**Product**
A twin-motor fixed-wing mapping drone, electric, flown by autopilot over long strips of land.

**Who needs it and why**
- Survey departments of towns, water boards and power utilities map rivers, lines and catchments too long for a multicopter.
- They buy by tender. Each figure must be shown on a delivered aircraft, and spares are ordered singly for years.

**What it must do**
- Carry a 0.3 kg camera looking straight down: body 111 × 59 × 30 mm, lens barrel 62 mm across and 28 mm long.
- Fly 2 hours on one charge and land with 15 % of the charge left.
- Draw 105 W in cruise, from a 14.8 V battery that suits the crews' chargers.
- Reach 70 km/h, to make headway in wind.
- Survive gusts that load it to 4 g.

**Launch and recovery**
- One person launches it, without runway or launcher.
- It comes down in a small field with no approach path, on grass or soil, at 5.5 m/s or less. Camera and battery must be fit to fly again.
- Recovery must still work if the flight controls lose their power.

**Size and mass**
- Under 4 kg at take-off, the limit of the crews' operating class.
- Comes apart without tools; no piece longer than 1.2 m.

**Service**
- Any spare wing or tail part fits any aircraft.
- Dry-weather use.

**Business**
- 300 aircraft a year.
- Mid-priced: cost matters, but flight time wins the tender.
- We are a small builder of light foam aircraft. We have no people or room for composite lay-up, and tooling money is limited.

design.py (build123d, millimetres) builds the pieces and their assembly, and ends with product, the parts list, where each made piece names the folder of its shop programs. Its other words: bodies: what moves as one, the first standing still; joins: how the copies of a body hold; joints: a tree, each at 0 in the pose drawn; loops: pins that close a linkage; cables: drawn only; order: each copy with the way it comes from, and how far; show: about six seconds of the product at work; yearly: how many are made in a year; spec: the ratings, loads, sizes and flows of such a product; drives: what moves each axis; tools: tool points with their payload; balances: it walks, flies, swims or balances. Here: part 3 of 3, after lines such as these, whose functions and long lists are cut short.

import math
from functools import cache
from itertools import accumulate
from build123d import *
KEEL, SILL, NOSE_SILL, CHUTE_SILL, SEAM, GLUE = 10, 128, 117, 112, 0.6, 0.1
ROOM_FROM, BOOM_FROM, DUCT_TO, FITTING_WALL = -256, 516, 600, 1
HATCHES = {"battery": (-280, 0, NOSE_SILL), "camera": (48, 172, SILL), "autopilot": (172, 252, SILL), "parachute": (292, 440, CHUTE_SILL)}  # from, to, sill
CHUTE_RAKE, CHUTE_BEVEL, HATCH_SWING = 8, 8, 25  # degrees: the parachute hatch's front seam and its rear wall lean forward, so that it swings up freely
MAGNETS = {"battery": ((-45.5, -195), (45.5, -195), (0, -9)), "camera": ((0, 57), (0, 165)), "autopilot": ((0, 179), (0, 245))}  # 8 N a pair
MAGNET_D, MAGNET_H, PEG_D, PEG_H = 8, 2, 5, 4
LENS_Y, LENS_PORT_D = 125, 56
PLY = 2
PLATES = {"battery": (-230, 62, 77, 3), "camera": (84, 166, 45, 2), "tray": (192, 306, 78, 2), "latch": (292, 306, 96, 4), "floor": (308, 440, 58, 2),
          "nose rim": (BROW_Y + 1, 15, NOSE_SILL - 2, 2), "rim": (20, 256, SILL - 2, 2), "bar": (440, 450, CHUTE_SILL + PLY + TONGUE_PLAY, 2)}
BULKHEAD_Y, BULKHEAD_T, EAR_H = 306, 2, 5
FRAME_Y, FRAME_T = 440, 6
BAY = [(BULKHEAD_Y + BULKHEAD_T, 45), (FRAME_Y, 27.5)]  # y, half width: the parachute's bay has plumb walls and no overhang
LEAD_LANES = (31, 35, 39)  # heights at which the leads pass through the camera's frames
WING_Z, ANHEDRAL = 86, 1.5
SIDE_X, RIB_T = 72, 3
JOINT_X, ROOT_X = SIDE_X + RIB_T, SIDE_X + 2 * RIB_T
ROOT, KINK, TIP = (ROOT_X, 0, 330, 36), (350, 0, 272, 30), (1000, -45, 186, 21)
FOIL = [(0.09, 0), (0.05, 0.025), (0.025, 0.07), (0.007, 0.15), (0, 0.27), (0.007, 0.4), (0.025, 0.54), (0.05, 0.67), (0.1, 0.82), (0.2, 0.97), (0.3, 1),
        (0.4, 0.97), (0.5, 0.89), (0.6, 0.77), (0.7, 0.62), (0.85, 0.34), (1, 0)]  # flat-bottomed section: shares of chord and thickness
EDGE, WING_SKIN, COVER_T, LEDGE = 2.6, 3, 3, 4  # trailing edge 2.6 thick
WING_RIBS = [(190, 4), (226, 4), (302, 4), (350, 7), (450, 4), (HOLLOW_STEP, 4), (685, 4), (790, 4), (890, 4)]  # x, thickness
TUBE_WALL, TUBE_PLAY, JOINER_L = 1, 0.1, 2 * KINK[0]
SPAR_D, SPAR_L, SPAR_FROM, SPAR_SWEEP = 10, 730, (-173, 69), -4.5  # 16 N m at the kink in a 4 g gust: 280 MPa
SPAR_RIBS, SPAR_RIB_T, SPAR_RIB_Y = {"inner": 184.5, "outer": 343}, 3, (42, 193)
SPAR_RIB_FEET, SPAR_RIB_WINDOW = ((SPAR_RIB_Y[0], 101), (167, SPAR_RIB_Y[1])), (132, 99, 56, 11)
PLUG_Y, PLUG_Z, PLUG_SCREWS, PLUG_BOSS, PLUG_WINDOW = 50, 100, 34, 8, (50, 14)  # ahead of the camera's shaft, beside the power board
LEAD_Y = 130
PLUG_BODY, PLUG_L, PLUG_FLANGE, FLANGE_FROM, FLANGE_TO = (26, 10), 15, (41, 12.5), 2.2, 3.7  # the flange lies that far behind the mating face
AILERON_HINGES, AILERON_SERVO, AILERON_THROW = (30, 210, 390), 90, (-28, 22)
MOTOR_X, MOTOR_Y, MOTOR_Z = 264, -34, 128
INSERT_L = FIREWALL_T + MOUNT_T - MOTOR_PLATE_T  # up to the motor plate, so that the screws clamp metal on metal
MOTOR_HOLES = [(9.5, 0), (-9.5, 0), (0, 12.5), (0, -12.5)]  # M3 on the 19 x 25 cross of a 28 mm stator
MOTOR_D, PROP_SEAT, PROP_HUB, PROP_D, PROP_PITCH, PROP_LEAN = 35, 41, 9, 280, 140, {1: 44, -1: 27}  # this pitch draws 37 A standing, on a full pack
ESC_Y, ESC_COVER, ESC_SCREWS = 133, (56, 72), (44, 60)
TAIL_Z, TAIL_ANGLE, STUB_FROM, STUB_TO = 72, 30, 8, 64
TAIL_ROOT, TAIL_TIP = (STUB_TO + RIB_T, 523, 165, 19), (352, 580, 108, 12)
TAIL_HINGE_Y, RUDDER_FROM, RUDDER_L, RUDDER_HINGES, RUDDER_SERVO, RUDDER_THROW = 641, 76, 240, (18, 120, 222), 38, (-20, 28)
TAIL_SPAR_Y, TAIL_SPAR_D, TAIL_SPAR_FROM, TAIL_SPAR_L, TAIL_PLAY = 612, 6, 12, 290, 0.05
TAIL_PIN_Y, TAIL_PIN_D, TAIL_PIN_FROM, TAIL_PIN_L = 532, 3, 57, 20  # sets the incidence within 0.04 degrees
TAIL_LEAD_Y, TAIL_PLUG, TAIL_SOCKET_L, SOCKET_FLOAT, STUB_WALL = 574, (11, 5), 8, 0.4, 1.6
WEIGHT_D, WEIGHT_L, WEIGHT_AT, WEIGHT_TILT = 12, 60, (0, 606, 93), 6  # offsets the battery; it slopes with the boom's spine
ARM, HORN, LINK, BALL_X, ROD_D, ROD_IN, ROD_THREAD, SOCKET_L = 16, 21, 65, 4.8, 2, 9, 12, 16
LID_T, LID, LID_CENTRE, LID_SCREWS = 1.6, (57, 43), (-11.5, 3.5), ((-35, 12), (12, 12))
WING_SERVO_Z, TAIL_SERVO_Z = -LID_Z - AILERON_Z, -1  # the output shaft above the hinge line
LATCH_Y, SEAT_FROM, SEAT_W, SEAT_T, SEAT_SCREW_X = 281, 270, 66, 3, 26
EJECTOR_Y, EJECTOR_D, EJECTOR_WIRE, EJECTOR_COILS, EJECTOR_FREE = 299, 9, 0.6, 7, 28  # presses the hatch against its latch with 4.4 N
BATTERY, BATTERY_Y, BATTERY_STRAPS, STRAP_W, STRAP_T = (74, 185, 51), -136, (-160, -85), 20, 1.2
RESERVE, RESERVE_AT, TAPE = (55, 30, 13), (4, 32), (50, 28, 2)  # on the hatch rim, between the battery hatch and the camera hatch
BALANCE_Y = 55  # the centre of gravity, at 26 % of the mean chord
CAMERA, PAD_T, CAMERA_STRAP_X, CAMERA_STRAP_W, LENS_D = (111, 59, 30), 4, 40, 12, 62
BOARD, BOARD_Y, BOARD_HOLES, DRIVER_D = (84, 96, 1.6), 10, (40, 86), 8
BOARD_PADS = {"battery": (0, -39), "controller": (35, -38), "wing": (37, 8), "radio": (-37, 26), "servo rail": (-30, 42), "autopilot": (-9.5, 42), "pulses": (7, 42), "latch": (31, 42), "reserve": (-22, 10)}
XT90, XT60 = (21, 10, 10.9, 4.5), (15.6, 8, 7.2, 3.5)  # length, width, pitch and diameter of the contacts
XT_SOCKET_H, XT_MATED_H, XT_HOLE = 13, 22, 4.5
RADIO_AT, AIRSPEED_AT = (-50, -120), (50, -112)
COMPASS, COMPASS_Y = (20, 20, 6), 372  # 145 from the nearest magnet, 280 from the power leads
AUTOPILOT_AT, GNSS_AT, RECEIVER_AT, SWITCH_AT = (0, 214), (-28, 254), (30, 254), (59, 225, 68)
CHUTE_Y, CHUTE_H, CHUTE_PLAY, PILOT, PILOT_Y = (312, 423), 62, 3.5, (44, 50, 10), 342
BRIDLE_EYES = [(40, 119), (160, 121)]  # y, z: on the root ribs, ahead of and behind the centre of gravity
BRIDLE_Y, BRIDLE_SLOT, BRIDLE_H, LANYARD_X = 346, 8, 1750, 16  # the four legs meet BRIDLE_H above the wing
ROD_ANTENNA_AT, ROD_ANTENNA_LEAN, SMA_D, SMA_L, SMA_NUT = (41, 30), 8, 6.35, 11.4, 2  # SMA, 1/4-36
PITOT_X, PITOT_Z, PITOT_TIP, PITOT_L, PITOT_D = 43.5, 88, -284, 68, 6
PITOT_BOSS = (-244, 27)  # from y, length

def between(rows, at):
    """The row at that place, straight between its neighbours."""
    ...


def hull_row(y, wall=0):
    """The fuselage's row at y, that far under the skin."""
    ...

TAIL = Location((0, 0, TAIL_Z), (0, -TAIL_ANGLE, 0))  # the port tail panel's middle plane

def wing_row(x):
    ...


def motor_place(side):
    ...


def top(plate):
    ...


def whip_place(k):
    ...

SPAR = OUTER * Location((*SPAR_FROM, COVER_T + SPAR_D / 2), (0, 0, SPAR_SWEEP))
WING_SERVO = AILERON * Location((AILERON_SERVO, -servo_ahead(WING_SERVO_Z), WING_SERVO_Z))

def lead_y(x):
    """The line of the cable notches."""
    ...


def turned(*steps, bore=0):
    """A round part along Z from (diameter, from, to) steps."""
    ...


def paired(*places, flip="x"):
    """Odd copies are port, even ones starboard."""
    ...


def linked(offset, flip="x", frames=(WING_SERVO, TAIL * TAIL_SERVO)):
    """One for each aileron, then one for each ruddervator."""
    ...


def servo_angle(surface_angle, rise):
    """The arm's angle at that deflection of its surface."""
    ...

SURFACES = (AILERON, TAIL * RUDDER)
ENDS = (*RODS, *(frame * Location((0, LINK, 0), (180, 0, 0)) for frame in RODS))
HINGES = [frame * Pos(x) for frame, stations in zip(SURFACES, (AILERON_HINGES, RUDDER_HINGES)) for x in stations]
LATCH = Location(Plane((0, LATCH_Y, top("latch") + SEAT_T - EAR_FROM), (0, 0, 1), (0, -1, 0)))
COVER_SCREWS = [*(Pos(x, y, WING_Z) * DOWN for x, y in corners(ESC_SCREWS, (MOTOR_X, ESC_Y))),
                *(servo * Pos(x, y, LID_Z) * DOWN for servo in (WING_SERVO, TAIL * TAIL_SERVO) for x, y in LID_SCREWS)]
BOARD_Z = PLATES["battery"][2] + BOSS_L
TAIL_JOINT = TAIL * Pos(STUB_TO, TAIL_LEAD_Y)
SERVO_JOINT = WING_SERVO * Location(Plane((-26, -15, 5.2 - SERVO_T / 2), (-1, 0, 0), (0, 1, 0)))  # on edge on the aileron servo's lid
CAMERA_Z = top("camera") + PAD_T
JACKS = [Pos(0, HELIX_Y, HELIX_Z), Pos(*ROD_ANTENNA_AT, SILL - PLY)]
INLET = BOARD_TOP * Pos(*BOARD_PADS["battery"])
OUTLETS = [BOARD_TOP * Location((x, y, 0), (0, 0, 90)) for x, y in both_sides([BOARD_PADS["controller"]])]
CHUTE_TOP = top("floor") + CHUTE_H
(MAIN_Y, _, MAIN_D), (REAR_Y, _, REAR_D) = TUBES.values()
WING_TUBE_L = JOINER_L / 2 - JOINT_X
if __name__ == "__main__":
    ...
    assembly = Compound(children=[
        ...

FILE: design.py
        Location((PITOT_X, PITOT_TIP, PITOT_Z), (-90, 0, 0)) * turned((4, 0, 34), (9, 34, PITOT_BOSS[0] - PITOT_TIP), (PITOT_D, 36, PITOT_L), bore=1.5),  # Pitot tube-1
    ])


# ======== Product ========
def made(material, finish, *names, **more):
    return {name: {"folder": name.lower().replace(" ", "_"), "material": material, "finish": finish, **more} for name in names}


def bought(name, grams, finish="black plastic", **more):
    return {"bought": name, "grams": grams, "finish": finish, **more}


def carbon(d, length, play=0):
    """Roll-wrapped on a mandrel, which sizes the bore; a tube that slides in a bore is bought ground."""
    fit = f"ground to {d - play:g} h8" if play else "bore H9"
    return bought(f"carbon fibre tube {d} x {d - 2 * TUBE_WALL} x {length:.0f}, {fit}", round(math.pi * (d - TUBE_WALL) * TUBE_WALL * length * 0.00155), material="carbon fibre")


def thread(d, pitch, start, end, male=False):
    return {"male": male, "d": d, "pitch": pitch, "from": start, "to": end}


def named(piece, *numbers):
    return [f"{piece}-{k}" for k in numbers]


def at(place, *point):
    return list((place * Pos(*point)).position)


def way(place, *direction):
    return list((place * Pos(*direction)).position - place.position)


def put(what, source=None, travel=40, **more):
    return {"put": [what] if isinstance(what, str) else what, **({"from": source, "travel": travel} if source else {}), **more}


def group(name, steps, source, travel, **more):
    return [{"group": name, "steps": steps}, put("@" + name, source, travel, **more)]


def magnets(*hatches, fixed=False):
    """Those in these hatches, or their mates in the fuselage."""
    owners = [name for name in MAGNETS for _ in MAGNETS[name]]
    return named("Magnet", *(k + fixed * len(owners) for k, name in enumerate(owners, 1) if name in hatches))


def glued(first, *others):
    return [[first, other, "glue"] for other in others]


SILVER, PALE = "#b9bec6 paint", "#c9c9c2 plastic"
MOTOR = "brushless outrunner motor 2814, 840 rpm/V, 14.8 V 40 A"
SERVO = "9 g metal-gear servo 5 V, 0.22 N m"
HINGE, BALL_LINK = "nylon hinge point 3 x 28", "ball link M2, 4.8 ball"
UP, BELOW, FORE, AFT, PORT, STARBOARD = [0, 0, 1], [0, 0, -1], [0, -1, 0], [0, 1, 0], [1, 0, 0], [-1, 0, 0]
HALVES = ["Fuselage port-1", "Fuselage starboard-1"]

pieces = {
    **made("foam", SILVER, "Fuselage port", "Fuselage starboard", "Battery hatch", "Camera hatch", "Autopilot hatch", "Parachute hatch", "Wing port", "Wing starboard",
           "Inner wing cover", "Outer wing cover", "Aileron port", "Aileron starboard", "Tail panel port", "Tail panel starboard", "Ruddervator", "Spar strip", "Tail cap"),
    **made("foam", "black foam", "Belly cushion", "Nose cushion", "Camera pad", "Damping pad"),
    **made("plywood", "plywood", "Hatch plate", "Battery plate", "Camera plate", "Autopilot tray", "Servo seat", "Parachute floor", "Nose rim", "Hatch rim", "Hatch bar",
           "Latch bar", "Bulkhead", "Doubler", "Tail doubler", "Antenna plate", "Firewall", "Hatch tongue", "Battery stop"),
    **made("plywood", SILVER, "Inner spar rib", "Outer spar rib"),
    **made("aluminium 6061-T6", "aluminium", "Motor plate"),
    **made("PA12", SILVER, "Motor mount"),
    **made("PA12", PALE, "Fuselage rib port", "Fuselage rib starboard", "Wing rib port", "Wing rib starboard", "Tail fitting port", "Tail fitting starboard",
           "Tail rib", "Controller cover", "Servo mount port", "Servo mount starboard"),
    **made("ABS", "black plastic", "Screw boss"),
    **made("PC", PALE, "Horn"),
    **made("stainless steel 304", "stainless steel", "Pushrod", threads=[thread(ROD_D, 0.4, [0, 0, z], [0, 0, z + ROD_THREAD], True) for z in (0, LINK - 2 * ROD_IN - ROD_THREAD)]),
    **made("stainless steel 304", "stainless steel", "Ejector spring"),
    **made("FR4", "green", "Power board"),
    "Main sleeve": carbon(MAIN_D, 2 * JOINT_X), "Rear sleeve": carbon(REAR_D, 2 * JOINT_X),
    "Main joiner": carbon(MAIN_D - 2 * TUBE_WALL, JOINER_L, TUBE_PLAY), "Rear joiner": carbon(REAR_D - 2 * TUBE_WALL, JOINER_L, TUBE_PLAY),
    "Main wing tube": carbon(MAIN_D, WING_TUBE_L), "Rear wing tube": carbon(REAR_D, WING_TUBE_L),
    "Wing spar": carbon(SPAR_D, SPAR_L), "Tail spar": carbon(TAIL_SPAR_D, TAIL_SPAR_L, TAIL_PLAY),
    "Motor stator": bought(MOTOR, 62, "black paint", threads=[thread(3, 0.5, [x, y, 0], [x, y, 6]) for x, y in MOTOR_HOLES]),
    "Motor bell": bought(MOTOR, 44, "aluminium", threads=[thread(5, 0.8, [0, 0, PROP_SEAT + PROP_HUB - 2], [0, 0, PROP_SEAT + PROP_HUB + 9], True)]),
    "Motor bearing outer": bought(MOTOR, 0.7, "steel"), "Motor bearing inner": bought(MOTOR, 0.3, "steel"),  # two 684 ZZ in each motor
    "Propeller port": bought("propeller 11 x 5.5, right-hand", 20, "#4b4b43 plastic", material="PA6-GF30"),
    "Propeller starboard": bought("propeller 11 x 5.5, left-hand", 20, "#4b4b43 plastic", material="PA6-GF30"),
    "Phase sleeve": bought("silicone cable sleeve 6.6 x 7.4 x 8", 0.1, "black rubber", material="silicone"),
    "Speed controller": bought("brushless speed controller 14.8 V 40 A with brake and bullet sockets", 36),
    "Servo case": bought(SERVO, 8), "Servo arm": bought(SERVO, 1, "white plastic"),
    "Hinge fork": bought(HINGE, 0.1, "white plastic"), "Hinge tongue": bought(HINGE, 0.1, "white plastic"),
    "Link socket": bought(BALL_LINK, 0.3, threads=[thread(ROD_D, 0.4, [16, 0, 0], [ROD_IN - 2, 0, 0])]), "Link ball": bought(BALL_LINK, 0.3, "brass"),
    "Root socket": bought("wing root socket, 2 x 40 A and 5 signal contacts", 5), "Root plug": bought("wing root plug, 2 x 40 A and 5 signal contacts", 5),
    "Tail socket": bought("floating snap-in blind-mate socket, 3 contacts of 3 A", 0.5), "Tail plug": bought("blind-mate plug, 3 contacts of 3 A", 0.4),
    "Servo socket": bought("servo socket, 3 pins at 2.54", 0.6), "Servo plug": bought("servo plug, 3 contacts at 2.54", 0.3),
    "Firewall insert": bought("flanged knurled brass insert M2.5", 0.3, "brass", threads=[thread(2.5, 0.45, [0, 0, INSERT_L], [0, 0, -0.8])]),
    "Battery": bought("lithium-polymer battery 4S 14.8 V 18 Ah with protection and thermistor", 1350),
    "Reserve battery": bought("lithium-polymer battery 2S 7.4 V 450 mAh", 30),
    "Reserve tape": bought("self-adhesive hook-and-loop tape 28 x 50", 2, "black fabric", material="fabric"),
    "Tail weight": bought(f"steel parallel pin {WEIGHT_D} x {WEIGHT_L}", 53, "steel"),
    "Battery socket": bought("XT90 board connector 90 A", 7, "yellow plastic"), "Battery plug": bought("XT90-S anti-spark plug 90 A", 8, "yellow plastic"),
    "Controller socket": bought("XT60 board connector 60 A", 3.4, "yellow plastic"), "Controller plug": bought("XT60 plug 60 A", 3.4, "yellow plastic"),
    "Battery strap": bought("hook-and-loop strap 20 x 300", 4, "black fabric", material="fabric"),
    "Camera strap": bought("hook-and-loop strap 12 x 250", 2, "black fabric", material="fabric"),
    "Camera loop": bought("self-adhesive webbing pull loop, 20 wide", 1, "black fabric", material="fabric"),
    "Camera": bought("mapping camera 4912 x 3264 with 16 mm lens and its own cell", 300),
    "Autopilot": bought("autopilot 5 V 2 W with inertial sensors and barometer", 30), "Compass": bought("three-axis compass module 5 V with JST GH socket", 3),
    "Satellite receiver": bought("dual-frequency precision satellite receiver 5 V 1 W", 14),
    "Control receiver": bought("2.4 GHz control receiver 5 V 0.3 W", 8), "Data radio": bought("915 MHz data radio 5 V 1 W", 16),
    "Airspeed sensor": bought("differential pressure sensor 5 V", 4), "Safety switch": bought("lit safety push switch 7 mm, 3.3 V", 2, "red plastic"),
    "Parachute": bought("ripstop parachute 1.5 m, packed in its deployment bag", 150, "orange fabric", material="fabric"),
    "Pilot chute": bought("ripstop pilot chute 0.4 m, folded", 8, "white fabric", material="fabric"),  # pulls 12 N at 50 km/h, eight times the bag's weight
    "Antenna jack": bought("SMA bulkhead jack", 2, "brass", threads=[thread(SMA_D, 0.7, [0, 0, 0], [0, 0, SMA_L], True)]),
    "Jack nut": bought("SMA panel nut", 0.3, "brass", threads=[thread(SMA_D, 0.7, [0, 0, 0], [0, 0, SMA_NUT])]),
    "Helix antenna": bought("helical satellite antenna, SMA", 12, threads=[thread(SMA_D, 0.7, [0, 0, 0], [0, 0, 8])]),
    "Rod antenna": bought("915 MHz rod antenna, SMA", 6, threads=[thread(SMA_D, 0.7, [0, 0, 0], [0, 0, 8])]),
    "Whip antenna": bought("2.4 GHz whip antenna in its guide tube", 1, "#b4b4a8 plastic"),
    "Pitot tube": bought("pitot-static probe 4 mm", 3, "dark grey paint"),
    **{name: {"bought": size} for name, size in {
        "Magnet": f"MAGNET {MAGNET_D}x{MAGNET_H}", "Connector screw": "TAPPING 2.5x8", "Cover screw": "TAPPING 2x8", "Servo screw": "TAPPING 2x8",
        "Motor screw": "ISO7045 M3x6", "Propeller washer": "ISO7089 M5", "Propeller nut": "ISO7040 M5", "Link screw": "ISO7045 M2x10",
        "Link nut": "ISO10511 M2", "Rod nut": "ISO4032 M2", "Mount screw": "ISO4762 M2.5x8", "Board screw": "TAPPING 2x8", "Seat screw": "TAPPING 2x8",
        "Tail pin": f"ISO2338 {TAIL_PIN_D}x{TAIL_PIN_L}"}.items()},
}

bodies, joints, loops, drives = {"airframe": HALVES}, [], [], []
FOUR = (1, 2, 3, 4)
BOARD_BOSSES, SEAT_BOSSES = (named("Screw boss", *(2 * len(COVER_SCREWS) + k for k in numbers)) for numbers in (FOUR, (5, 6)))
POWER_SOCKETS, POWER_PLUGS = ([f"Battery {half}-1", *named(f"Controller {half}", 1, 2)] for half in ("socket", "plug"))
SERVO_RATING = {"rated": 0.08, "peak": 0.22, "speed": 430}
joins = [
    *glued(*HALVES),
    *(join for plate in ("Battery plate", "Camera plate", "Autopilot tray", "Latch bar", "Parachute floor", "Nose rim", "Hatch rim", "Hatch bar", "Bulkhead",
                         "Antenna plate", "Tail cap", "Main sleeve", "Rear sleeve", "Nose cushion") for join in glued(plate + "-1", *HALVES)),
    *glued("Nose rim-1", *magnets("battery", fixed=True)), *glued("Hatch rim-1", *magnets("camera", "autopilot", fixed=True)),
    *glued("Parachute hatch-1", "Hatch plate-1", "Hatch tongue-1"), *glued("Bulkhead-1", "Autopilot tray-1", "Parachute floor-1"),
    *glued("Battery plate-1", "Battery stop-1", *BOARD_BOSSES), *glued("Latch bar-1", "Bulkhead-1", *SEAT_BOSSES),
    *glued("Servo seat-1", "Ejector spring-1"),
    *glued("Battery plate-1", "Data radio-1", "Airspeed sensor-1"), *glued("Parachute floor-1", "Compass-1"), *glued("Camera-1", "Camera loop-1"),
    *glued("Tail cap-1", "Tail weight-1"), *glued("Reserve tape-1", "Hatch rim-1", "Reserve battery-1"),
    *([fixed, "Power board-1", "solder"] for fixed in POWER_SOCKETS), *([plug, fixed, "press"] for plug, fixed in zip(POWER_PLUGS, POWER_SOCKETS)),
    *glued("Autopilot tray-1", "Damping pad-1", "Satellite receiver-1", "Control receiver-1"), *glued("Damping pad-1", "Autopilot-1"),
    *glued("Camera plate-1", "Camera pad-1"), *glued(HALVES[0], "Pitot tube-1", "Safety switch-1"),
    *([f"{load} strap-{k}", held, "tie"] for load in ("Battery", "Camera") for k in (1, 2) for held in (f"{load}-1", f"{load} plate-1")),
]


def control_surface(k, name, panel, surface, mount, throw, rise):
    """Servo k, its linkage and its surface: their bodies, joints and joins. Gives the steps that fit them."""
    servo, frame = linked(Pos())[k - 1], linked(Pos(), "x", SURFACES)[k - 1]
    inboard = way(servo, -1 if k % 2 else 1, 0, 0)
    outboard, under, axis = [-v for v in inboard], way(servo, 0, 0, -1), way(frame, 1, 0, 0)
    first = k if k < 3 else k + 4
    forks, tongues = (named(half, first, first + 2, first + 4) for half in ("Hinge fork", "Hinge tongue"))
    fixings = (k + 8, k + 10) if k < 3 else (k + 10, k + 12)
    ends = linked(Pos(), "x", ENDS)
    bodies[name] = [surface, f"Horn-{k}", *tongues, *(f"Link {part}-{k + 4}" for part in ("ball", "screw", "nut"))]
    bodies[name + " arm"] = [f"Servo arm-{k}", *(f"Link {part}-{k}" for part in ("ball", "screw", "nut"))]
    bodies[name + " rod"] = [f"Pushrod-{k}", *named("Link socket", k, k + 4), *named("Rod nut", k, k + 4)]
    joints.extend([
        {"name": name + " servo", "type": "hinge", "on": "airframe", "moves": name + " arm", "at": at(servo), "axis": axis, "range": [round(servo_angle(a, rise), 1) for a in throw]},
        {"name": name + " link", "type": "hinge", "on": name + " arm", "moves": name + " rod", "at": at(ends[k - 1]), "axis": axis},
        {"name": name, "type": "hinge", "on": "airframe", "moves": name, "at": at(paired(*HINGES)[first + 1]), "axis": axis, "range": list(throw)}])
    loops.append({"between": [name + " rod", name], "at": at(ends[k + 3]), "axis": axis})
    drives.append({"joint": name + " servo", "by": [f"Servo case-{k}", f"Servo arm-{k}"], **SERVO_RATING})
    joins.extend([*glued(panel, *forks, *named("Screw boss", *fixings)), *glued(surface, f"Horn-{k}", *tongues)])
    along = way(ends[k - 1], 0, 1, 0)
    back = [-v for v in along]
    joins.append([f"Servo plug-{k}", f"Servo socket-{k}" if k < 3 else f"Tail plug-{k - 2}", "press"])
    plugged = [put(f"Servo socket-{k}", way(servo, 0, 0, 1)), put(f"Servo plug-{k}", inboard, 15)] if k < 3 else []
    return [
        put(named("Screw boss", *fixings), under),
        *group(name + " servo unit", [put(mount), put([f"Servo case-{k}", f"Servo arm-{k}"], way(servo, 0, 0, 1)), put(named("Servo screw", k, k + 4), outboard, 12), *plugged], under, 50),
        put(named("Cover screw", *fixings), under),
        *group(name + " flap", [put(surface), put(f"Horn-{k}", under), *(put(list(hinge), way(frame, 0, -1, 0)) for hinge in zip(forks, tongues))], way(frame, 0, 1, 0), 100),
        *group(name + " linkage", [put(f"Pushrod-{k}"), put(f"Rod nut-{k}", back), put(f"Rod nut-{k + 4}", along), put([f"Link socket-{k}", f"Link ball-{k}"], back),
                                   put([f"Link socket-{k + 4}", f"Link ball-{k + 4}"], along)], under, 40),
        put(named("Link screw", k, k + 4), outboard, 15), put(named("Link nut", k, k + 4), inboard, 10)]


def wing_steps(k, side, sign):
    wing, rib, prop = f"Wing {side}-1", f"Wing rib {side}-1", f"Propeller {side}-1"
    tubes = [f"Main wing tube-{k}", f"Rear wing tube-{k}"]
    spar, ties = f"Wing spar-{k}", [f"Inner spar rib-{k}", f"Outer spar rib-{k}"]
    three, four = range(k, 7, 2), range(k, 9, 2)
    bodies[side + " propeller"] = [f"Motor bell-{k}", *named("Motor bearing inner", k, k + 2), prop, f"Propeller washer-{k}", f"Propeller nut-{k}"]
    joints.append({"name": side + " propeller", "type": "hinge", "on": "airframe", "moves": side + " propeller", "at": at(motor_place(sign), 0, 0, 15), "axis": [0, -sign, 0]})
    drives.append({"joint": side + " propeller", "by": [f"Motor stator-{k}", f"Motor bell-{k}"], "rated": 0.3, "peak": 0.43, "speed": 74400})
    joins.extend([*glued(wing, rib, *tubes, spar, f"Firewall-{k}", f"Inner wing cover-{k}", f"Outer wing cover-{k}", *named("Screw boss", *four)),
                  *(join for tie in ties for join in glued(tie, spar, *tubes, wing, f"Inner wing cover-{k}")), *glued(spar, f"Outer wing cover-{k}"),
                  *glued(rib, *tubes), *glued(f"Controller cover-{k}", f"Speed controller-{k}"), *glued(f"Servo mount {side}-1", f"Servo socket-{k}"),
                  *glued(f"Motor plate-{k}", f"Phase sleeve-{k}"), *([insert, f"Firewall-{k}", "press"] for insert in named("Firewall insert", *three))])
    motor = [f"Motor stator-{k}", f"Motor bell-{k}", *named("Motor bearing outer", k, k + 2), *named("Motor bearing inner", k, k + 2)]
    return group(side + " wing", [
        put(wing),
        *group(side + " firewall", [put(f"Firewall-{k}"), put(named("Firewall insert", *three), AFT)], FORE, 40),
        # The wing tubes, like the sleeves, are glued on a jig of two mandrels, which sets their pitch
        *group(side + " spar frame", [put(ties[0]), put(tubes, [sign, 0, 0], 130), put(ties[1], [sign, 0, 0]), put(spar, way(paired(SPAR)[k - 1], sign, 0, 0), 190)], BELOW, 60),
        put(f"Inner wing cover-{k}", BELOW), put(f"Outer wing cover-{k}", BELOW),
        *(put(what, [-sign, 0, 0]) for what in (rib, f"Root plug-{k}", named("Connector screw", k + 4, k + 6))),
        # Motor and mount screws go in with thread locker
        put(f"Motor mount-{k}", FORE),
        *group(side + " motor unit", [put(f"Motor plate-{k}"), put(motor, FORE), put([*named("Motor screw", *four), f"Phase sleeve-{k}"], AFT)], FORE, 60),
        put(named("Mount screw", *three), FORE, 60),
        put(named("Screw boss", *four), BELOW),
        *group(side + " controller", [put(f"Controller cover-{k}"), put(f"Speed controller-{k}", UP)], BELOW, 50), put(named("Cover screw", *four), BELOW),
        *control_surface(k, side + " aileron", wing, f"Aileron {side}-1", f"Servo mount {side}-1", AILERON_THROW, WING_SERVO_Z)], [sign, 0, 0], 320)


def tail_steps(k, side, sign):
    panel, frame = f"Tail panel {side}-1", paired(TAIL)[k - 1]
    joins.extend([*glued(panel, f"Tail spar-{k}", f"Spar strip-{k}", f"Tail rib-{k}", f"Tail pin-{k}", f"Tail plug-{k}"), *glued(f"Tail rib-{k}", f"Tail spar-{k}", f"Tail pin-{k}"),
                  *glued(f"Tail fitting {side}-1", f"Fuselage {side}-1", "Tail cap-1"), *([f"Tail {held}-{k}", f"Tail fitting {side}-1", "snap"] for held in ("rib", "socket"))])
    return group(side + " tail", [
        put(panel), put(f"Tail spar-{k}", way(frame, 0, 0, -1)), put(f"Spar strip-{k}", way(frame, 0, 0, -1)), put(f"Tail rib-{k}", way(frame, -sign, 0, 0), 70),
        put([f"Tail plug-{k}", f"Tail pin-{k}"], way(frame, -sign, 0, 0)), put(f"Servo plug-{k + 2}", path=[way(frame, 6 * sign, 0, 0), way(frame, 0, 0, -30)]),
        *control_surface(k + 2, side + " ruddervator", panel, f"Ruddervator-{k}", f"Servo mount {side}-2", RUDDER_THROW, TAIL_SERVO_Z)], way(frame, sign, 0, 0), 80)


def flank_steps(k, side, sign):
    half, rib = f"Fuselage {side}-1", f"Fuselage rib {side}-1"
    joins.extend([*glued(half, f"Doubler-{k}", f"Tail doubler-{k}", rib, f"Belly cushion-{k}", f"Whip antenna-{k}"), [f"Wing rib {side}-1", f"Doubler-{k}", "snap"],
                  *(join for held in (rib, f"Doubler-{k}") for join in glued(held, "Main sleeve-1", "Rear sleeve-1"))])
    return [*(put(what, [sign, 0, 0]) for what in (rib, f"Root socket-{k}", named("Connector screw", k, k + 2))), put(f"Tail socket-{k}", way(paired(TAIL)[k - 1], sign, 0, 0)),
            put(f"Belly cushion-{k}", BELOW), put(f"Whip antenna-{k}", way(whip_place(k - 1), 0, 0, 1))]


def hatch_steps(name):
    lid = name.capitalize() + " hatch-1"
    bodies[name + " hatch"] = [lid, *magnets(name)]
    joints.append({"name": name + " hatch", "type": "slide", "on": "airframe", "moves": name + " hatch", "at": [*MAGNETS[name][-1], HATCHES[name][2]], "axis": UP,
                   "range": [0, 120], "loose": True})
    joins.extend(glued(lid, *magnets(name)))
    return group(name + " lid", [put(lid), put(magnets(name), BELOW)], UP, 80)


def recovery_steps():
    """The hatch rolls up over the frame's crown and leaves; it draws the pilot chute after it, and that the canopy's bag."""
    crown = [0, FRAME_Y, hull_row(FRAME_Y)[3]]
    bodies.update({"parachute hatch": ["Parachute hatch-1", "Hatch plate-1", "Hatch tongue-1"], "pilot chute": ["Pilot chute-1"], "parachute": ["Parachute-1"]})
    swung = {"parachute latch": 90, "parachute hatch.turn": HATCH_SWING}
    gone = {**swung, "parachute hatch.slide": 240}
    joints.extend([
        {"name": "parachute hatch", "type": "turn-slide", "on": "airframe", "moves": "parachute hatch", "at": crown, "axis": UP, "about": STARBOARD,
         "range": {"turn": [0, HATCH_SWING], "slide": [0, gone["parachute hatch.slide"]]}, "loose": True, "after": swung},
        *({"name": name, "type": "slide", "on": "airframe", "moves": name, "at": [0, PILOT_Y, z], "axis": UP, "range": [0, 150], "loose": True, "after": after}
          for name, z, after in (("pilot chute", CHUTE_TOP, gone), ("parachute", top("floor"), {**gone, "pilot chute": 150})))])
    return [put("Parachute-1", UP, 120), put("Pilot chute-1", UP),
            *group("parachute lid", [put("Parachute hatch-1"), put(bodies["parachute hatch"][1:], BELOW)], UP, 80,
                   turn={"at": crown, "axis": STARBOARD, "angle": HATCH_SWING})]  # tongue first, with the latch open


SIDES = [(1, "port", 1), (2, "starboard", -1)]
bodies["latch arm"] = ["Servo arm-5"]
joints.append({"name": "parachute latch", "type": "hinge", "on": "airframe", "moves": "latch arm", "at": at(LATCH), "axis": UP, "range": [0, 90]})
drives.append({"joint": "parachute latch", "by": ["Servo case-5", "Servo arm-5"], **SERVO_RATING})

order = [
    # A comb jig holds the decks square in the starboard half until their glue has set; the signal leads are laid before the port half goes on
    put(HALVES[1]), put(["Doubler-2", "Tail doubler-2"], PORT, 90),
    *group("battery deck", [put("Battery plate-1"), put(["Battery stop-1", *BOARD_BOSSES], UP)], PORT, 140),
    *group("camera deck", [put("Camera plate-1"), put("Camera pad-1", UP)], PORT, 140),
    *group("avionics deck", [put("Autopilot tray-1"), put(["Damping pad-1", "Satellite receiver-1", "Control receiver-1"], UP), put("Autopilot-1", UP),
                             put("Bulkhead-1", AFT), put("Latch bar-1", FORE, 20), put("Parachute floor-1", AFT), put("Compass-1", BELOW)], PORT, 140),
    *group("nose frame", [put("Nose rim-1"), put(magnets("battery", fixed=True), BELOW)], PORT, 140),
    *group("rim", [put("Hatch rim-1"), put([*magnets("camera", "autopilot", fixed=True), "Antenna jack-2"], BELOW), put(["Jack nut-2", "Reserve tape-1"], UP)], PORT, 140),
    *group("port shell", [put(HALVES[0]), put(["Doubler-1", "Tail doubler-1"], STARBOARD, 90)], PORT, 100), put("Hatch bar-1", path=[[0, -15, 0], [0, 0, 50]]),
    put(["Main sleeve-1", "Rear sleeve-1"], PORT, 170), *(put(f"Tail fitting {side}-1", way(paired(TAIL)[k - 1], sign, 0, 0)) for k, side, sign in SIDES), *group("boom cap", [put("Tail cap-1"), put("Tail weight-1", BELOW)], UP, 40),
    *(step for side in SIDES for step in flank_steps(*side)), put("Nose cushion-1", BELOW),
    *group("satellite antenna", [put("Antenna plate-1"), put("Antenna jack-1", BELOW), put("Jack nut-1", UP), put("Helix antenna-1", UP)], UP, 40),
    put("Rod antenna-1", UP, 60), put("Pitot tube-1", FORE), put("Safety switch-1", PORT),
    put(["Data radio-1", "Airspeed sensor-1"], UP, 100),
    {"group": "power unit", "steps": [put("Power board-1"), put(POWER_SOCKETS, UP)]},
    put("@power unit", path=[[0, 0, 12], [0, -85, 0], [0, 0, 90]]), put(named("Board screw", *FOUR), UP, 100), put(POWER_PLUGS[1:], UP, 100),
    put(SEAT_BOSSES, UP, 70),
    {"group": "latch unit", "steps": [put("Servo seat-1"), put("Ejector spring-1", UP), put(["Servo case-5", "Servo arm-5"], UP),
                                      put(named("Link screw", 9, 10), UP), put(named("Link nut", 9, 10), BELOW)]},
    put("@latch unit", path=[[0, 0, 15], [0, 30, 0], [0, 0, 70]]), put(named("Seat screw", 1, 2), UP, 70),
    # The straps lie open in their plates from the start and are only closed here
    put("Camera-1", UP, 180), put("Camera loop-1", UP, 120), put(named("Camera strap", 1, 2), in_place="threaded"),
    put(["Main joiner-1", "Rear joiner-1"], PORT, 450),
    *(step for steps in (wing_steps, tail_steps) for side in SIDES for step in steps(*side)),
    put("Reserve battery-1", path=[[0, 0, 3], [0, 45, 0], [0, 0, 90]]),
    put("Battery-1", UP, 120), put(named("Battery strap", 1, 2), in_place="threaded"),
    put(["Propeller port-1", "Propeller starboard-1"], FORE), put(named("Propeller washer", 1, 2), FORE), put(named("Propeller nut", 1, 2), FORE),
    put("Battery plug-1", UP, 100),
    *(step for name in MAGNETS for step in hatch_steps(name)), *recovery_steps(),
]


RED, BLACK, SIGNAL, COAX, CORD = "red rubber", "black rubber", "white plastic", "grey plastic", "#c9c9c2 fabric"
SUPPLY, PULSE, BUS = (BLACK, RED), (BLACK, SIGNAL), (BLACK, RED, SIGNAL, SIGNAL)


def cable(d, finish, *points):
    """Each point is (place, direction)."""
    return {"d": d, "finish": finish, "through": [["airframe", list(place), list(direction)] for place, direction in points]}


def lead(*points, cores=(BLACK, RED, SIGNAL)):
    """Ground, supply and signal cores side by side."""
    beside = lambda direction, k: Vector(*direction).cross(Vector(2, 3, 6)).normalized() * (k - (len(cores) - 1) / 2)
    return [cable(1, colour, *((Vector(*place) + beside(direction, k), direction) for place, direction in points)) for k, colour in enumerate(cores)]


def on_both_sides(*port):
    return [*port, *({**one, "through": [[body, *([-v[0], v[1], v[2]] for v in vectors)] for body, *vectors in one["through"]]} for one in port)]


def pad(name, z=BOARD[2]):
    return BOARD_PADS[name][0], BOARD_Y + BOARD_PADS[name][1], BOARD_Z + z


def rail(x):
    return (x, AUTOPILOT_AT[1] + 13, top("tray") + PAD_T + 9), UP


def socket(column, row):
    return ((column - 1.5) * 11, AUTOPILOT_AT[1] - 12 + 11 * row, top("tray") + PAD_T + 11), UP


def root_contact(y, z=0, half=1):
    """At the back of the plug (half 1) or of the socket (half -1)."""
    return (JOINT_X + half * PLUG_L, PLUG_Y + y, PLUG_Z + z), PORT


def header(name):
    """Down into a plug on the power board."""
    return (pad(name, 12), BELOW), (pad(name), BELOW)


def wing_run(y, z):
    """From the root plug over the main tube, in a bow that lets the plug be drawn out, and through the inner ribs."""
    return (root_contact(y, z), ((JOINT_X + 40 - y + 1.5 * z, MAIN_Y, PLUG_Z + 11), AFT), ((JOINT_X + 70, LEAD_Y + 14 + y, PLUG_Z + 2 * z), PORT),
            *(((x, LEAD_Y + y * 2 / 3, SPAR_RIB_WINDOW[1] + 2 * z), PORT) for x in (SPAR_RIBS["inner"], WING_RIBS[1][0])))


def keel_run(side, lane, up_y):
    """Forward under the camera plate, through both its frames and round the lens, and up through the battery plate at up_y."""
    bow = [(12, 58, 0), (16, 38, 0.7), (LENS_D / 2 + 6, 0, 0), (16, -38, -0.7), (14, -56, 0)]  # x, distance behind the lens, slope
    return (*(((side * x, LENS_Y + y, LEAD_LANES[lane]), (side * slope, -1, 0)) for x, y, slope in bow),
            *(((side * 51, up_y, z), UP) for z in (PLATES["battery"][2] - 4, top("battery") + 3)))


def tray_run(x, y):
    """From the autopilot down through its tray."""
    side = math.copysign(1, x)
    return ((side * 28, y, 108), (side, 0, 0)), ((x, y, 79), BELOW)


def on_servo(place, direction):
    return at(WING_SERVO, *place), way(WING_SERVO, *direction)


def run_length(places):
    return sum(math.dist(a, b) for a, b in zip(places, places[1:]))


def bridle(sign, k, coil):
    """Leg k: a strop from its eye along the wing root, then a cord to the canopy. All four are cut to meet above the centre of gravity."""
    eye, x, floor = BRIDLE_EYES[k], sign * (SIDE_X - 1.5 - 2.5 * k), 2 + 3 * k
    strop = [((sign * JOINT_X, *eye), (-sign, 0, 0)), ((x, eye[0] + 4, eye[1] + 0.5), AFT),
             *(((x, u * ROOT[2], WING_Z + h * ROOT[3] + EDGE * u * u + 1.3), (0, 1, max(-0.22, 0.6 * (0.3 - u)))) for u, h in FOIL if u * ROOT[2] > eye[0] + 10),
             ((x, ROOT[2] + 7, WING_Z - 5), BELOW)]
    y, wall = BRIDLE_Y + (k - 0.5) * BRIDLE_SLOT / 2, between(BAY, BRIDLE_Y)[1]
    inlet = [((sign * (wall + 18), y, CHUTE_SILL - 16), UP), ((sign * (wall + 6), y, CHUTE_SILL - 3), (-sign, 0, 0)), ((sign * (wall - CHUTE_PLAY), y, CHUTE_SILL - 3), (-sign, 0, 0))]
    laid = lambda reach: [(sign * u, v, floor) for u, v in (*coil, (reach, 300 + 10 * k), (reach + 25, 330 + 10 * k), (reach, 360 + 10 * k), (110, y))]
    length = math.hypot(BRIDLE_H - eye[1] + WING_Z, eye[0] - BALANCE_Y, JOINT_X)
    ground = laid(min(range(150, 700), key=lambda reach: abs(run_length([*(p for p, _ in strop), *laid(reach), *(p for p, _ in inlet)]) - length)))
    slack = [(p, (b[0] - a[0], b[1] - a[1], 0)) for a, p, b in zip([ground[0], *ground], ground, [*ground[1:], ground[-1]])]
    return cable(2, CORD, *strop), tied(cable(3, "black fabric", strop[-1], *slack, *inlet), last="parachute")


def tied(cord, first="airframe", middle="airframe", last="airframe"):
    """That cord with its ends, and what lies between them, on these bodies."""
    owners = [first, *[middle] * (len(cord["through"]) - 2), last]
    return {**cord, "through": [[body, *point[1:]] for body, point in zip(owners, cord["through"])]}


def coiled_line():
    """The pilot chute's line lies in a flat coil on the bag; drawn out, it reaches well past the tail."""
    turns = [(math.radians(45 * k), 19 - k / 4) for k in range(57)]
    return [((r * math.sin(a), CHUTE_Y[1] - 32 - 1.25 * r * math.cos(a), CHUTE_TOP + 1), (math.cos(a), 1.25 * math.sin(a), 0)) for a, r in turns]


RADIO_END = RADIO_AT[1] + 25
ESC_Z = WING_Z + 7
COILS = {1: ([(150, 215), (133, 161), (160, 112), (205, 74), (262, 50), (312, 62), (346, 105), (385, 196), (399, 217), (427, 246), (444, 235)],
             [(326, 215), (297, 167), (266, 213), (228, 229), (199, 231), (152, 205), (140, 150), (200, 84), (262, 60), (318, 80), (330, 190)]),
         -1: ([(145, 218), (168, 204), (206, 180), (226, 132), (270, 124), (317, 139), (342, 178), (317, 246)],
              [(284, 224), (236, 210), (211, 160), (268, 132), (330, 165), (326, 198)])}

# Supply rails
#   14.8 V, 75 A peak: battery leads of 10 AWG, XT90 (the hard stop), shunt; on each side a 40 A fuse in a holder, XT60, 14 AWG through the root connector
#     to a 40 A speed controller, three phases of 16 AWG. By the shunt the autopilot limits the motors to 36 A each
#   5 V, 5 A: 3 A fuse, converter U2, four flight servos of 0.9 A at stall: the ailerons by the wing plugs, the ruddervators by the autopilot's servo rail
#   5 V, 3 A: 2 A fuse, converter U3, data radio and autopilot, which feeds both receivers, compass, airspeed sensor and safety switch; the camera has its own cell.
#     The radio's plug is a JST PH (2 A) and the servo rail's a JST XH (3 A), so that neither goes onto the other's rail.
#     The parachute latch hangs on this rail behind a resettable fuse of 1.1 A, so that it still opens when the flight servos have failed
#     The reserve battery feeds U3 too: two diodes pass whichever pack has the higher voltage. Its lead parts at a plug above the hatch rim
# Outputs of the autopilot: throttles, ailerons and latch by way of the power board, a ruddervator through each tail connector, camera trigger
# Inputs: current and voltage, satellite receiver, control receiver, data radio, compass, airspeed, and the safety switch, which cuts the throttles
cables = [
    *(cable(5.5, colour, ((side * 14, BATTERY_Y + 69, top("battery") + BATTERY[2]), UP), (at(INLET, side * 10, -19, 63), (-side * 0.2, 1, 0)),
            *((at(INLET, side * XT90[2] / 2, 0, z), BELOW) for z in (38, XT_MATED_H))) for side, colour in ((1, RED), (-1, BLACK))),
    # Each root socket comes with its leads, which end in an XT60 and a JST XH plug
    *on_both_sides(cable(3.5, RED, (at(OUTLETS[0], XT60[2] / 2, 0, XT_MATED_H), UP), ((46, -24, 120), PORT), ((57, -24, 109), BELOW), ((56, -12, 98), AFT),
                         ((48, 29, PLUG_Z), AFT), root_contact(-9, half=-1))),
    *on_both_sides(cable(3.5, BLACK, (at(OUTLETS[0], -XT60[2] / 2, 0, XT_MATED_H), UP), ((46, -32, 120), PORT), ((57, -32, 109), BELOW), ((53, -16, 94), (-0.3, 1, 0)),
                         ((44, 20, PLUG_Z), AFT), ((45, 44, PLUG_Z), AFT), root_contact(9, half=-1))),
    *(wire for z, cores in ((1.4, (BLACK, RED, SIGNAL)), (-1.4, PULSE)) for wire in on_both_sides(*lead(
        (pad("wing"), UP), (pad("wing", 12), UP), ((40, 30, 108 + z), (0.5, 1, 0)), ((51, 47, 104 + z), (1, 0.8, -0.5)), root_contact(0, z, half=-1), cores=cores))),
    # In the wings
    *(wire for y, colour in ((-9, RED), (9, BLACK)) for wire in on_both_sides(cable(3.5, colour, *wing_run(y, 0), ((MOTOR_X - 13, LEAD_Y + y * 2 / 3, ESC_Z), PORT)))),
    *on_both_sides(*lead(*wing_run(0, -1.4), ((MOTOR_X - 13, LEAD_Y, ESC_Z), PORT), cores=PULSE)),

    *on_both_sides(*lead(*wing_run(0, 1.4), ((MOTOR_X, LEAD_Y, ESC_Z + 10), PORT), *(((x, lead_y(x), wing_row(x)[4] + 11), (1, -0.1, 0)) for x, _ in WING_RIBS[2:6]),
                         on_servo((-12, -29, 0), PORT), on_servo((-5, -22, 0), AFT), (at(SERVO_JOINT, -8, 0, 0), way(SERVO_JOINT, *PORT)))),
    *on_both_sides(*lead((at(SERVO_JOINT, 13, 0, 0), way(SERVO_JOINT, *PORT)), on_servo((-46, -8.5, 0), AFT), on_servo((-27.5, -2, 0), PORT))),
    *(wire for k, (x, z) in enumerate(((7, -9.4), (8.5, -6.8), (10, -9.4))) for wire in on_both_sides(cable(
        3, BLACK, ((MOTOR_X + 6 * (k - 1), ESC_Y - 27, WING_Z + LID_T + 10), UP), ((MOTOR_X + 5 * (k - 1), MAIN_Y, 114), FORE),
        *(((MOTOR_X + x, MOTOR_Y + y, MOTOR_Z + z), FORE) for y in (20, -6))))),
    # Tail servos, whips and compass, under the parachute floor
    *on_both_sides(*lead(rail(10), ((6, 240, 106), AFT), ((3, 254, 79), BELOW), ((14, BULKHEAD_Y, 44), AFT), ((12, COMPASS_Y, 48), AFT), ((7, 392, 54), AFT), ((6, 410, 54), AFT),
                         ((5, FRAME_Y + 4, 51), AFT), ((3, BOOM_FROM - 6, TAIL_Z + 2), AFT), ((3, TAIL_LEAD_Y - 14, TAIL_Z + 2), AFT),
                         (at(TAIL, 20, TAIL_LEAD_Y, TAIL_SERVO_Z), way(TAIL, 1, 0, 0)), (at(TAIL_JOINT, -TAIL_SOCKET_L, 0, 0), way(TAIL, 1, 0, 0)))),
    *on_both_sides(*lead(*((at(TAIL, s, TAIL_LEAD_Y, TAIL_SERVO_Z), way(TAIL, 1, 0, 0)) for s in (TAIL_ROOT[0] + 13, RUDDER_FROM + RUDDER_SERVO - 27.5)))),
    *(cable(1.2, COAX, ((26 - 4 * k, RECEIVER_AT[1] + 11, 86), AFT), ((26 - 4 * k, 281, 74), BELOW), ((24 - 4 * k, BULKHEAD_Y, 46), AFT), ((1 - 2 * k, COMPASS_Y + 6, 48), AFT),
            *(((1 - 2 * k, y, z), AFT) for y, z in ((394, 54), (410, 54), (FRAME_Y + 6, 52))), (at(whip_place(k)), way(whip_place(k), 0, 0, 1))) for k in (0, 1)),
    *lead(socket(1, 0), ((-4, 228, 116), AFT), ((-1, 246, 79), BELOW), ((-4, BULKHEAD_Y, 44), AFT), ((0, COMPASS_Y - COMPASS[1] / 2, PLATES["floor"][2] - 3), AFT), cores=BUS),
    # Latch servo and autopilot to the power board, and the radio, the sensors and the camera
    *lead(((-6, LATCH_Y, 91), STARBOARD), ((-16, LATCH_Y, 79), BELOW), ((20, 230, 44), (0.6, -1, -0.3)), *keel_run(1, 2, 34), ((38, 42, 95), (-1, 0.6, 0.6)), *header("latch")),
    *lead(rail(-6.5), *tray_run(-42, 222), *keel_run(-1, 1, 44), ((-39, 48, 95), (1, 0.3, 0.6)), *header("servo rail"), cores=SUPPLY),
    *lead(rail(-14.5), *tray_run(-47, 214), *keel_run(-1, 2, 26), ((-38, 27, 95), PORT), ((-6, 42, 108), (1, 0.7, 0)), *header("pulses"), cores=(BLACK, *[SIGNAL] * 5)),
    *lead(socket(2, 1), *tray_run(42, 220), *keel_run(1, 1, 44), ((38, 47, 94), STARBOARD), ((4, 46, 108), STARBOARD), *header("autopilot"), cores=BUS),
    *lead(socket(0, 0), *tray_run(-37, 206), *keel_run(-1, 0, 6), ((-49, -10, 88), FORE), ((RADIO_AT[0], RADIO_END, 88), FORE), cores=(BLACK, SIGNAL, SIGNAL)),
    *lead((pad("radio"), UP), (pad("radio", 12), UP), ((-33, 20, 111), FORE), ((-45, -20, 102), FORE), ((RADIO_AT[0], RADIO_END, 95), FORE), cores=SUPPLY),
    cable(2, COAX, ((RADIO_AT[0], RADIO_END, 102), AFT), ((-46, -20, 107), AFT), ((-10, 16, 107), (1, 0.3, 0)), ((28, 30, 105), PORT), (at(JACKS[1], 0, 0, -10), UP)),
    *lead(socket(2, 0), *tray_run(37, 208), *keel_run(1, 0, 6), ((49, -10, 88), FORE), ((AIRSPEED_AT[0], AIRSPEED_AT[1] + 12, 87), FORE), cores=BUS),
    *lead(socket(3, 0), ((13, 226, 120), AFT), ((0, 264, 79), BELOW), ((14, 240, 62), (0.5, -1, 0)), (at(Pos(SWITCH_AT), -16, 0, 0), PORT)),
    *lead(socket(1, 1), ((-3, 196, 112), FORE), ((-16, 170, 106), FORE), ((-22, LENS_Y + 25, CAMERA_Z + CAMERA[2]), BELOW), cores=PULSE),
    *lead(socket(0, 1), ((-26, 229, 107), (-0.5, 1, 0)), ((GNSS_AT[0] - 6, GNSS_AT[1] - 8, top("tray") + 10), BELOW), cores=BUS),
    *lead(socket(3, 1), ((26, 230, 107), (0.5, 1, 0)), ((RECEIVER_AT[0] + 4, RECEIVER_AT[1] - 6, top("tray") + 10), BELOW)),
    cable(2, COAX, ((GNSS_AT[0], GNSS_AT[1] + 8, top("tray") + 10), UP), (at(JACKS[0], 0, 0, -10), UP)),
    # Reserve battery, down through the hatch rim to the power board
    *lead(((RESERVE_AT[0] - RESERVE[0] / 2, RESERVE_AT[1], SILL + TAPE[2] + RESERVE[2] / 2), STARBOARD), ((-33, 33, SILL - 1), BELOW), *header("reserve"), cores=SUPPLY),
    # Total and static pressure hoses
    *(cable(2.5, "clear", ((PITOT_X, PITOT_TIP + PITOT_L, PITOT_Z + 1.5 * k), AFT), ((AIRSPEED_AT[0], AIRSPEED_AT[1] - 12, 86 + 3 * k), AFT)) for k in (-1, 1)),
    # Recovery: the hatch's lanyard, the pilot chute's line, and the four legs of the bridle, on which the aircraft hangs level
    tied(cable(1.5, CORD, ((LANYARD_X, EJECTOR_Y, CHUTE_SILL + PLY), UP), ((LANYARD_X, EJECTOR_Y + 14, CHUTE_TOP + 15), AFT), ((0, PILOT_Y + 18, CHUTE_TOP + 13), STARBOARD),
               ((-LANYARD_X, PILOT_Y - 10, CHUTE_TOP + PILOT[2]), (0, -1, -0.3))), "parachute hatch", "parachute hatch", "pilot chute"),
    tied(cable(1.5, CORD, ((-10, PILOT_Y + PILOT[1] / 2, CHUTE_TOP + 4), AFT), *coiled_line()), "pilot chute", "parachute", "parachute"),
    *(cord for sign, coils in COILS.items() for k, coil in enumerate(coils) for cord in bridle(sign, k, coil)),
]


def flying(turns, roll=0, pitch=0, yaw=0):
    """Both propellers running, and the servos mixed for roll, pitch and yaw."""
    return {"port propeller": 360 * turns, "starboard propeller": 360 * turns, "port aileron servo": roll, "starboard aileron servo": -roll,
            "port ruddervator servo": pitch + yaw, "starboard ruddervator servo": pitch - yaw}


product = {
    "name": "Twin-motor V-tail mapping drone",
    "yearly": 300,
    "pieces": pieces, "bodies": bodies, "joins": joins, "joints": joints, "loops": loops, "drives": drives, "cables": cables, "order": order,
    "balances": True,
    "tools": [{"on": "Camera plate-1", "at": [0, LENS_Y, CAMERA_Z], "payload_kg": 0.3}],
    "show": [{"move": flying(2, pitch=30), "seconds": 1, "steady": True},  # launch and climb
             {"move": flying(5, roll=28, yaw=-22), "seconds": 1.1, "steady": True},  # turn onto a strip
             {"move": flying(8, roll=-28, yaw=22), "seconds": 1.1, "steady": True},
             {"move": flying(10), "seconds": 1, "steady": True},
             {"move": {"parachute latch": 90}, "seconds": 0.6},  # motors stopped: recovery
             {"move": {"parachute hatch.turn": HATCH_SWING}, "seconds": 0.4},
             {"move": {"parachute hatch.slide": 170, "pilot chute": 130, "parachute": 80}, "seconds": 1.2}],
    "spec": {"size": [2100, 960, 260], "grams": 3750, "volts": 14.8, "watts": 105, "run_hours": 2,
             "loads": [{"on": "Motor plate-1", "newtons": 23, "way": FORE, "at": [MOTOR_X, MOTOR_Y, MOTOR_Z]},  # full thrust
                       {"on": "Wing spar-1", "newtons": 49, "way": UP, "at": at(SPAR, 500, 0, 0)},  # the outer panel's lift at 4 g
                       *({"on": "Fuselage rib port-1", "newtons": 140, "way": UP, "at": [SIDE_X + RIB_T / 2, *eye]} for eye in BRIDLE_EYES)]},  # the canopy opens
}
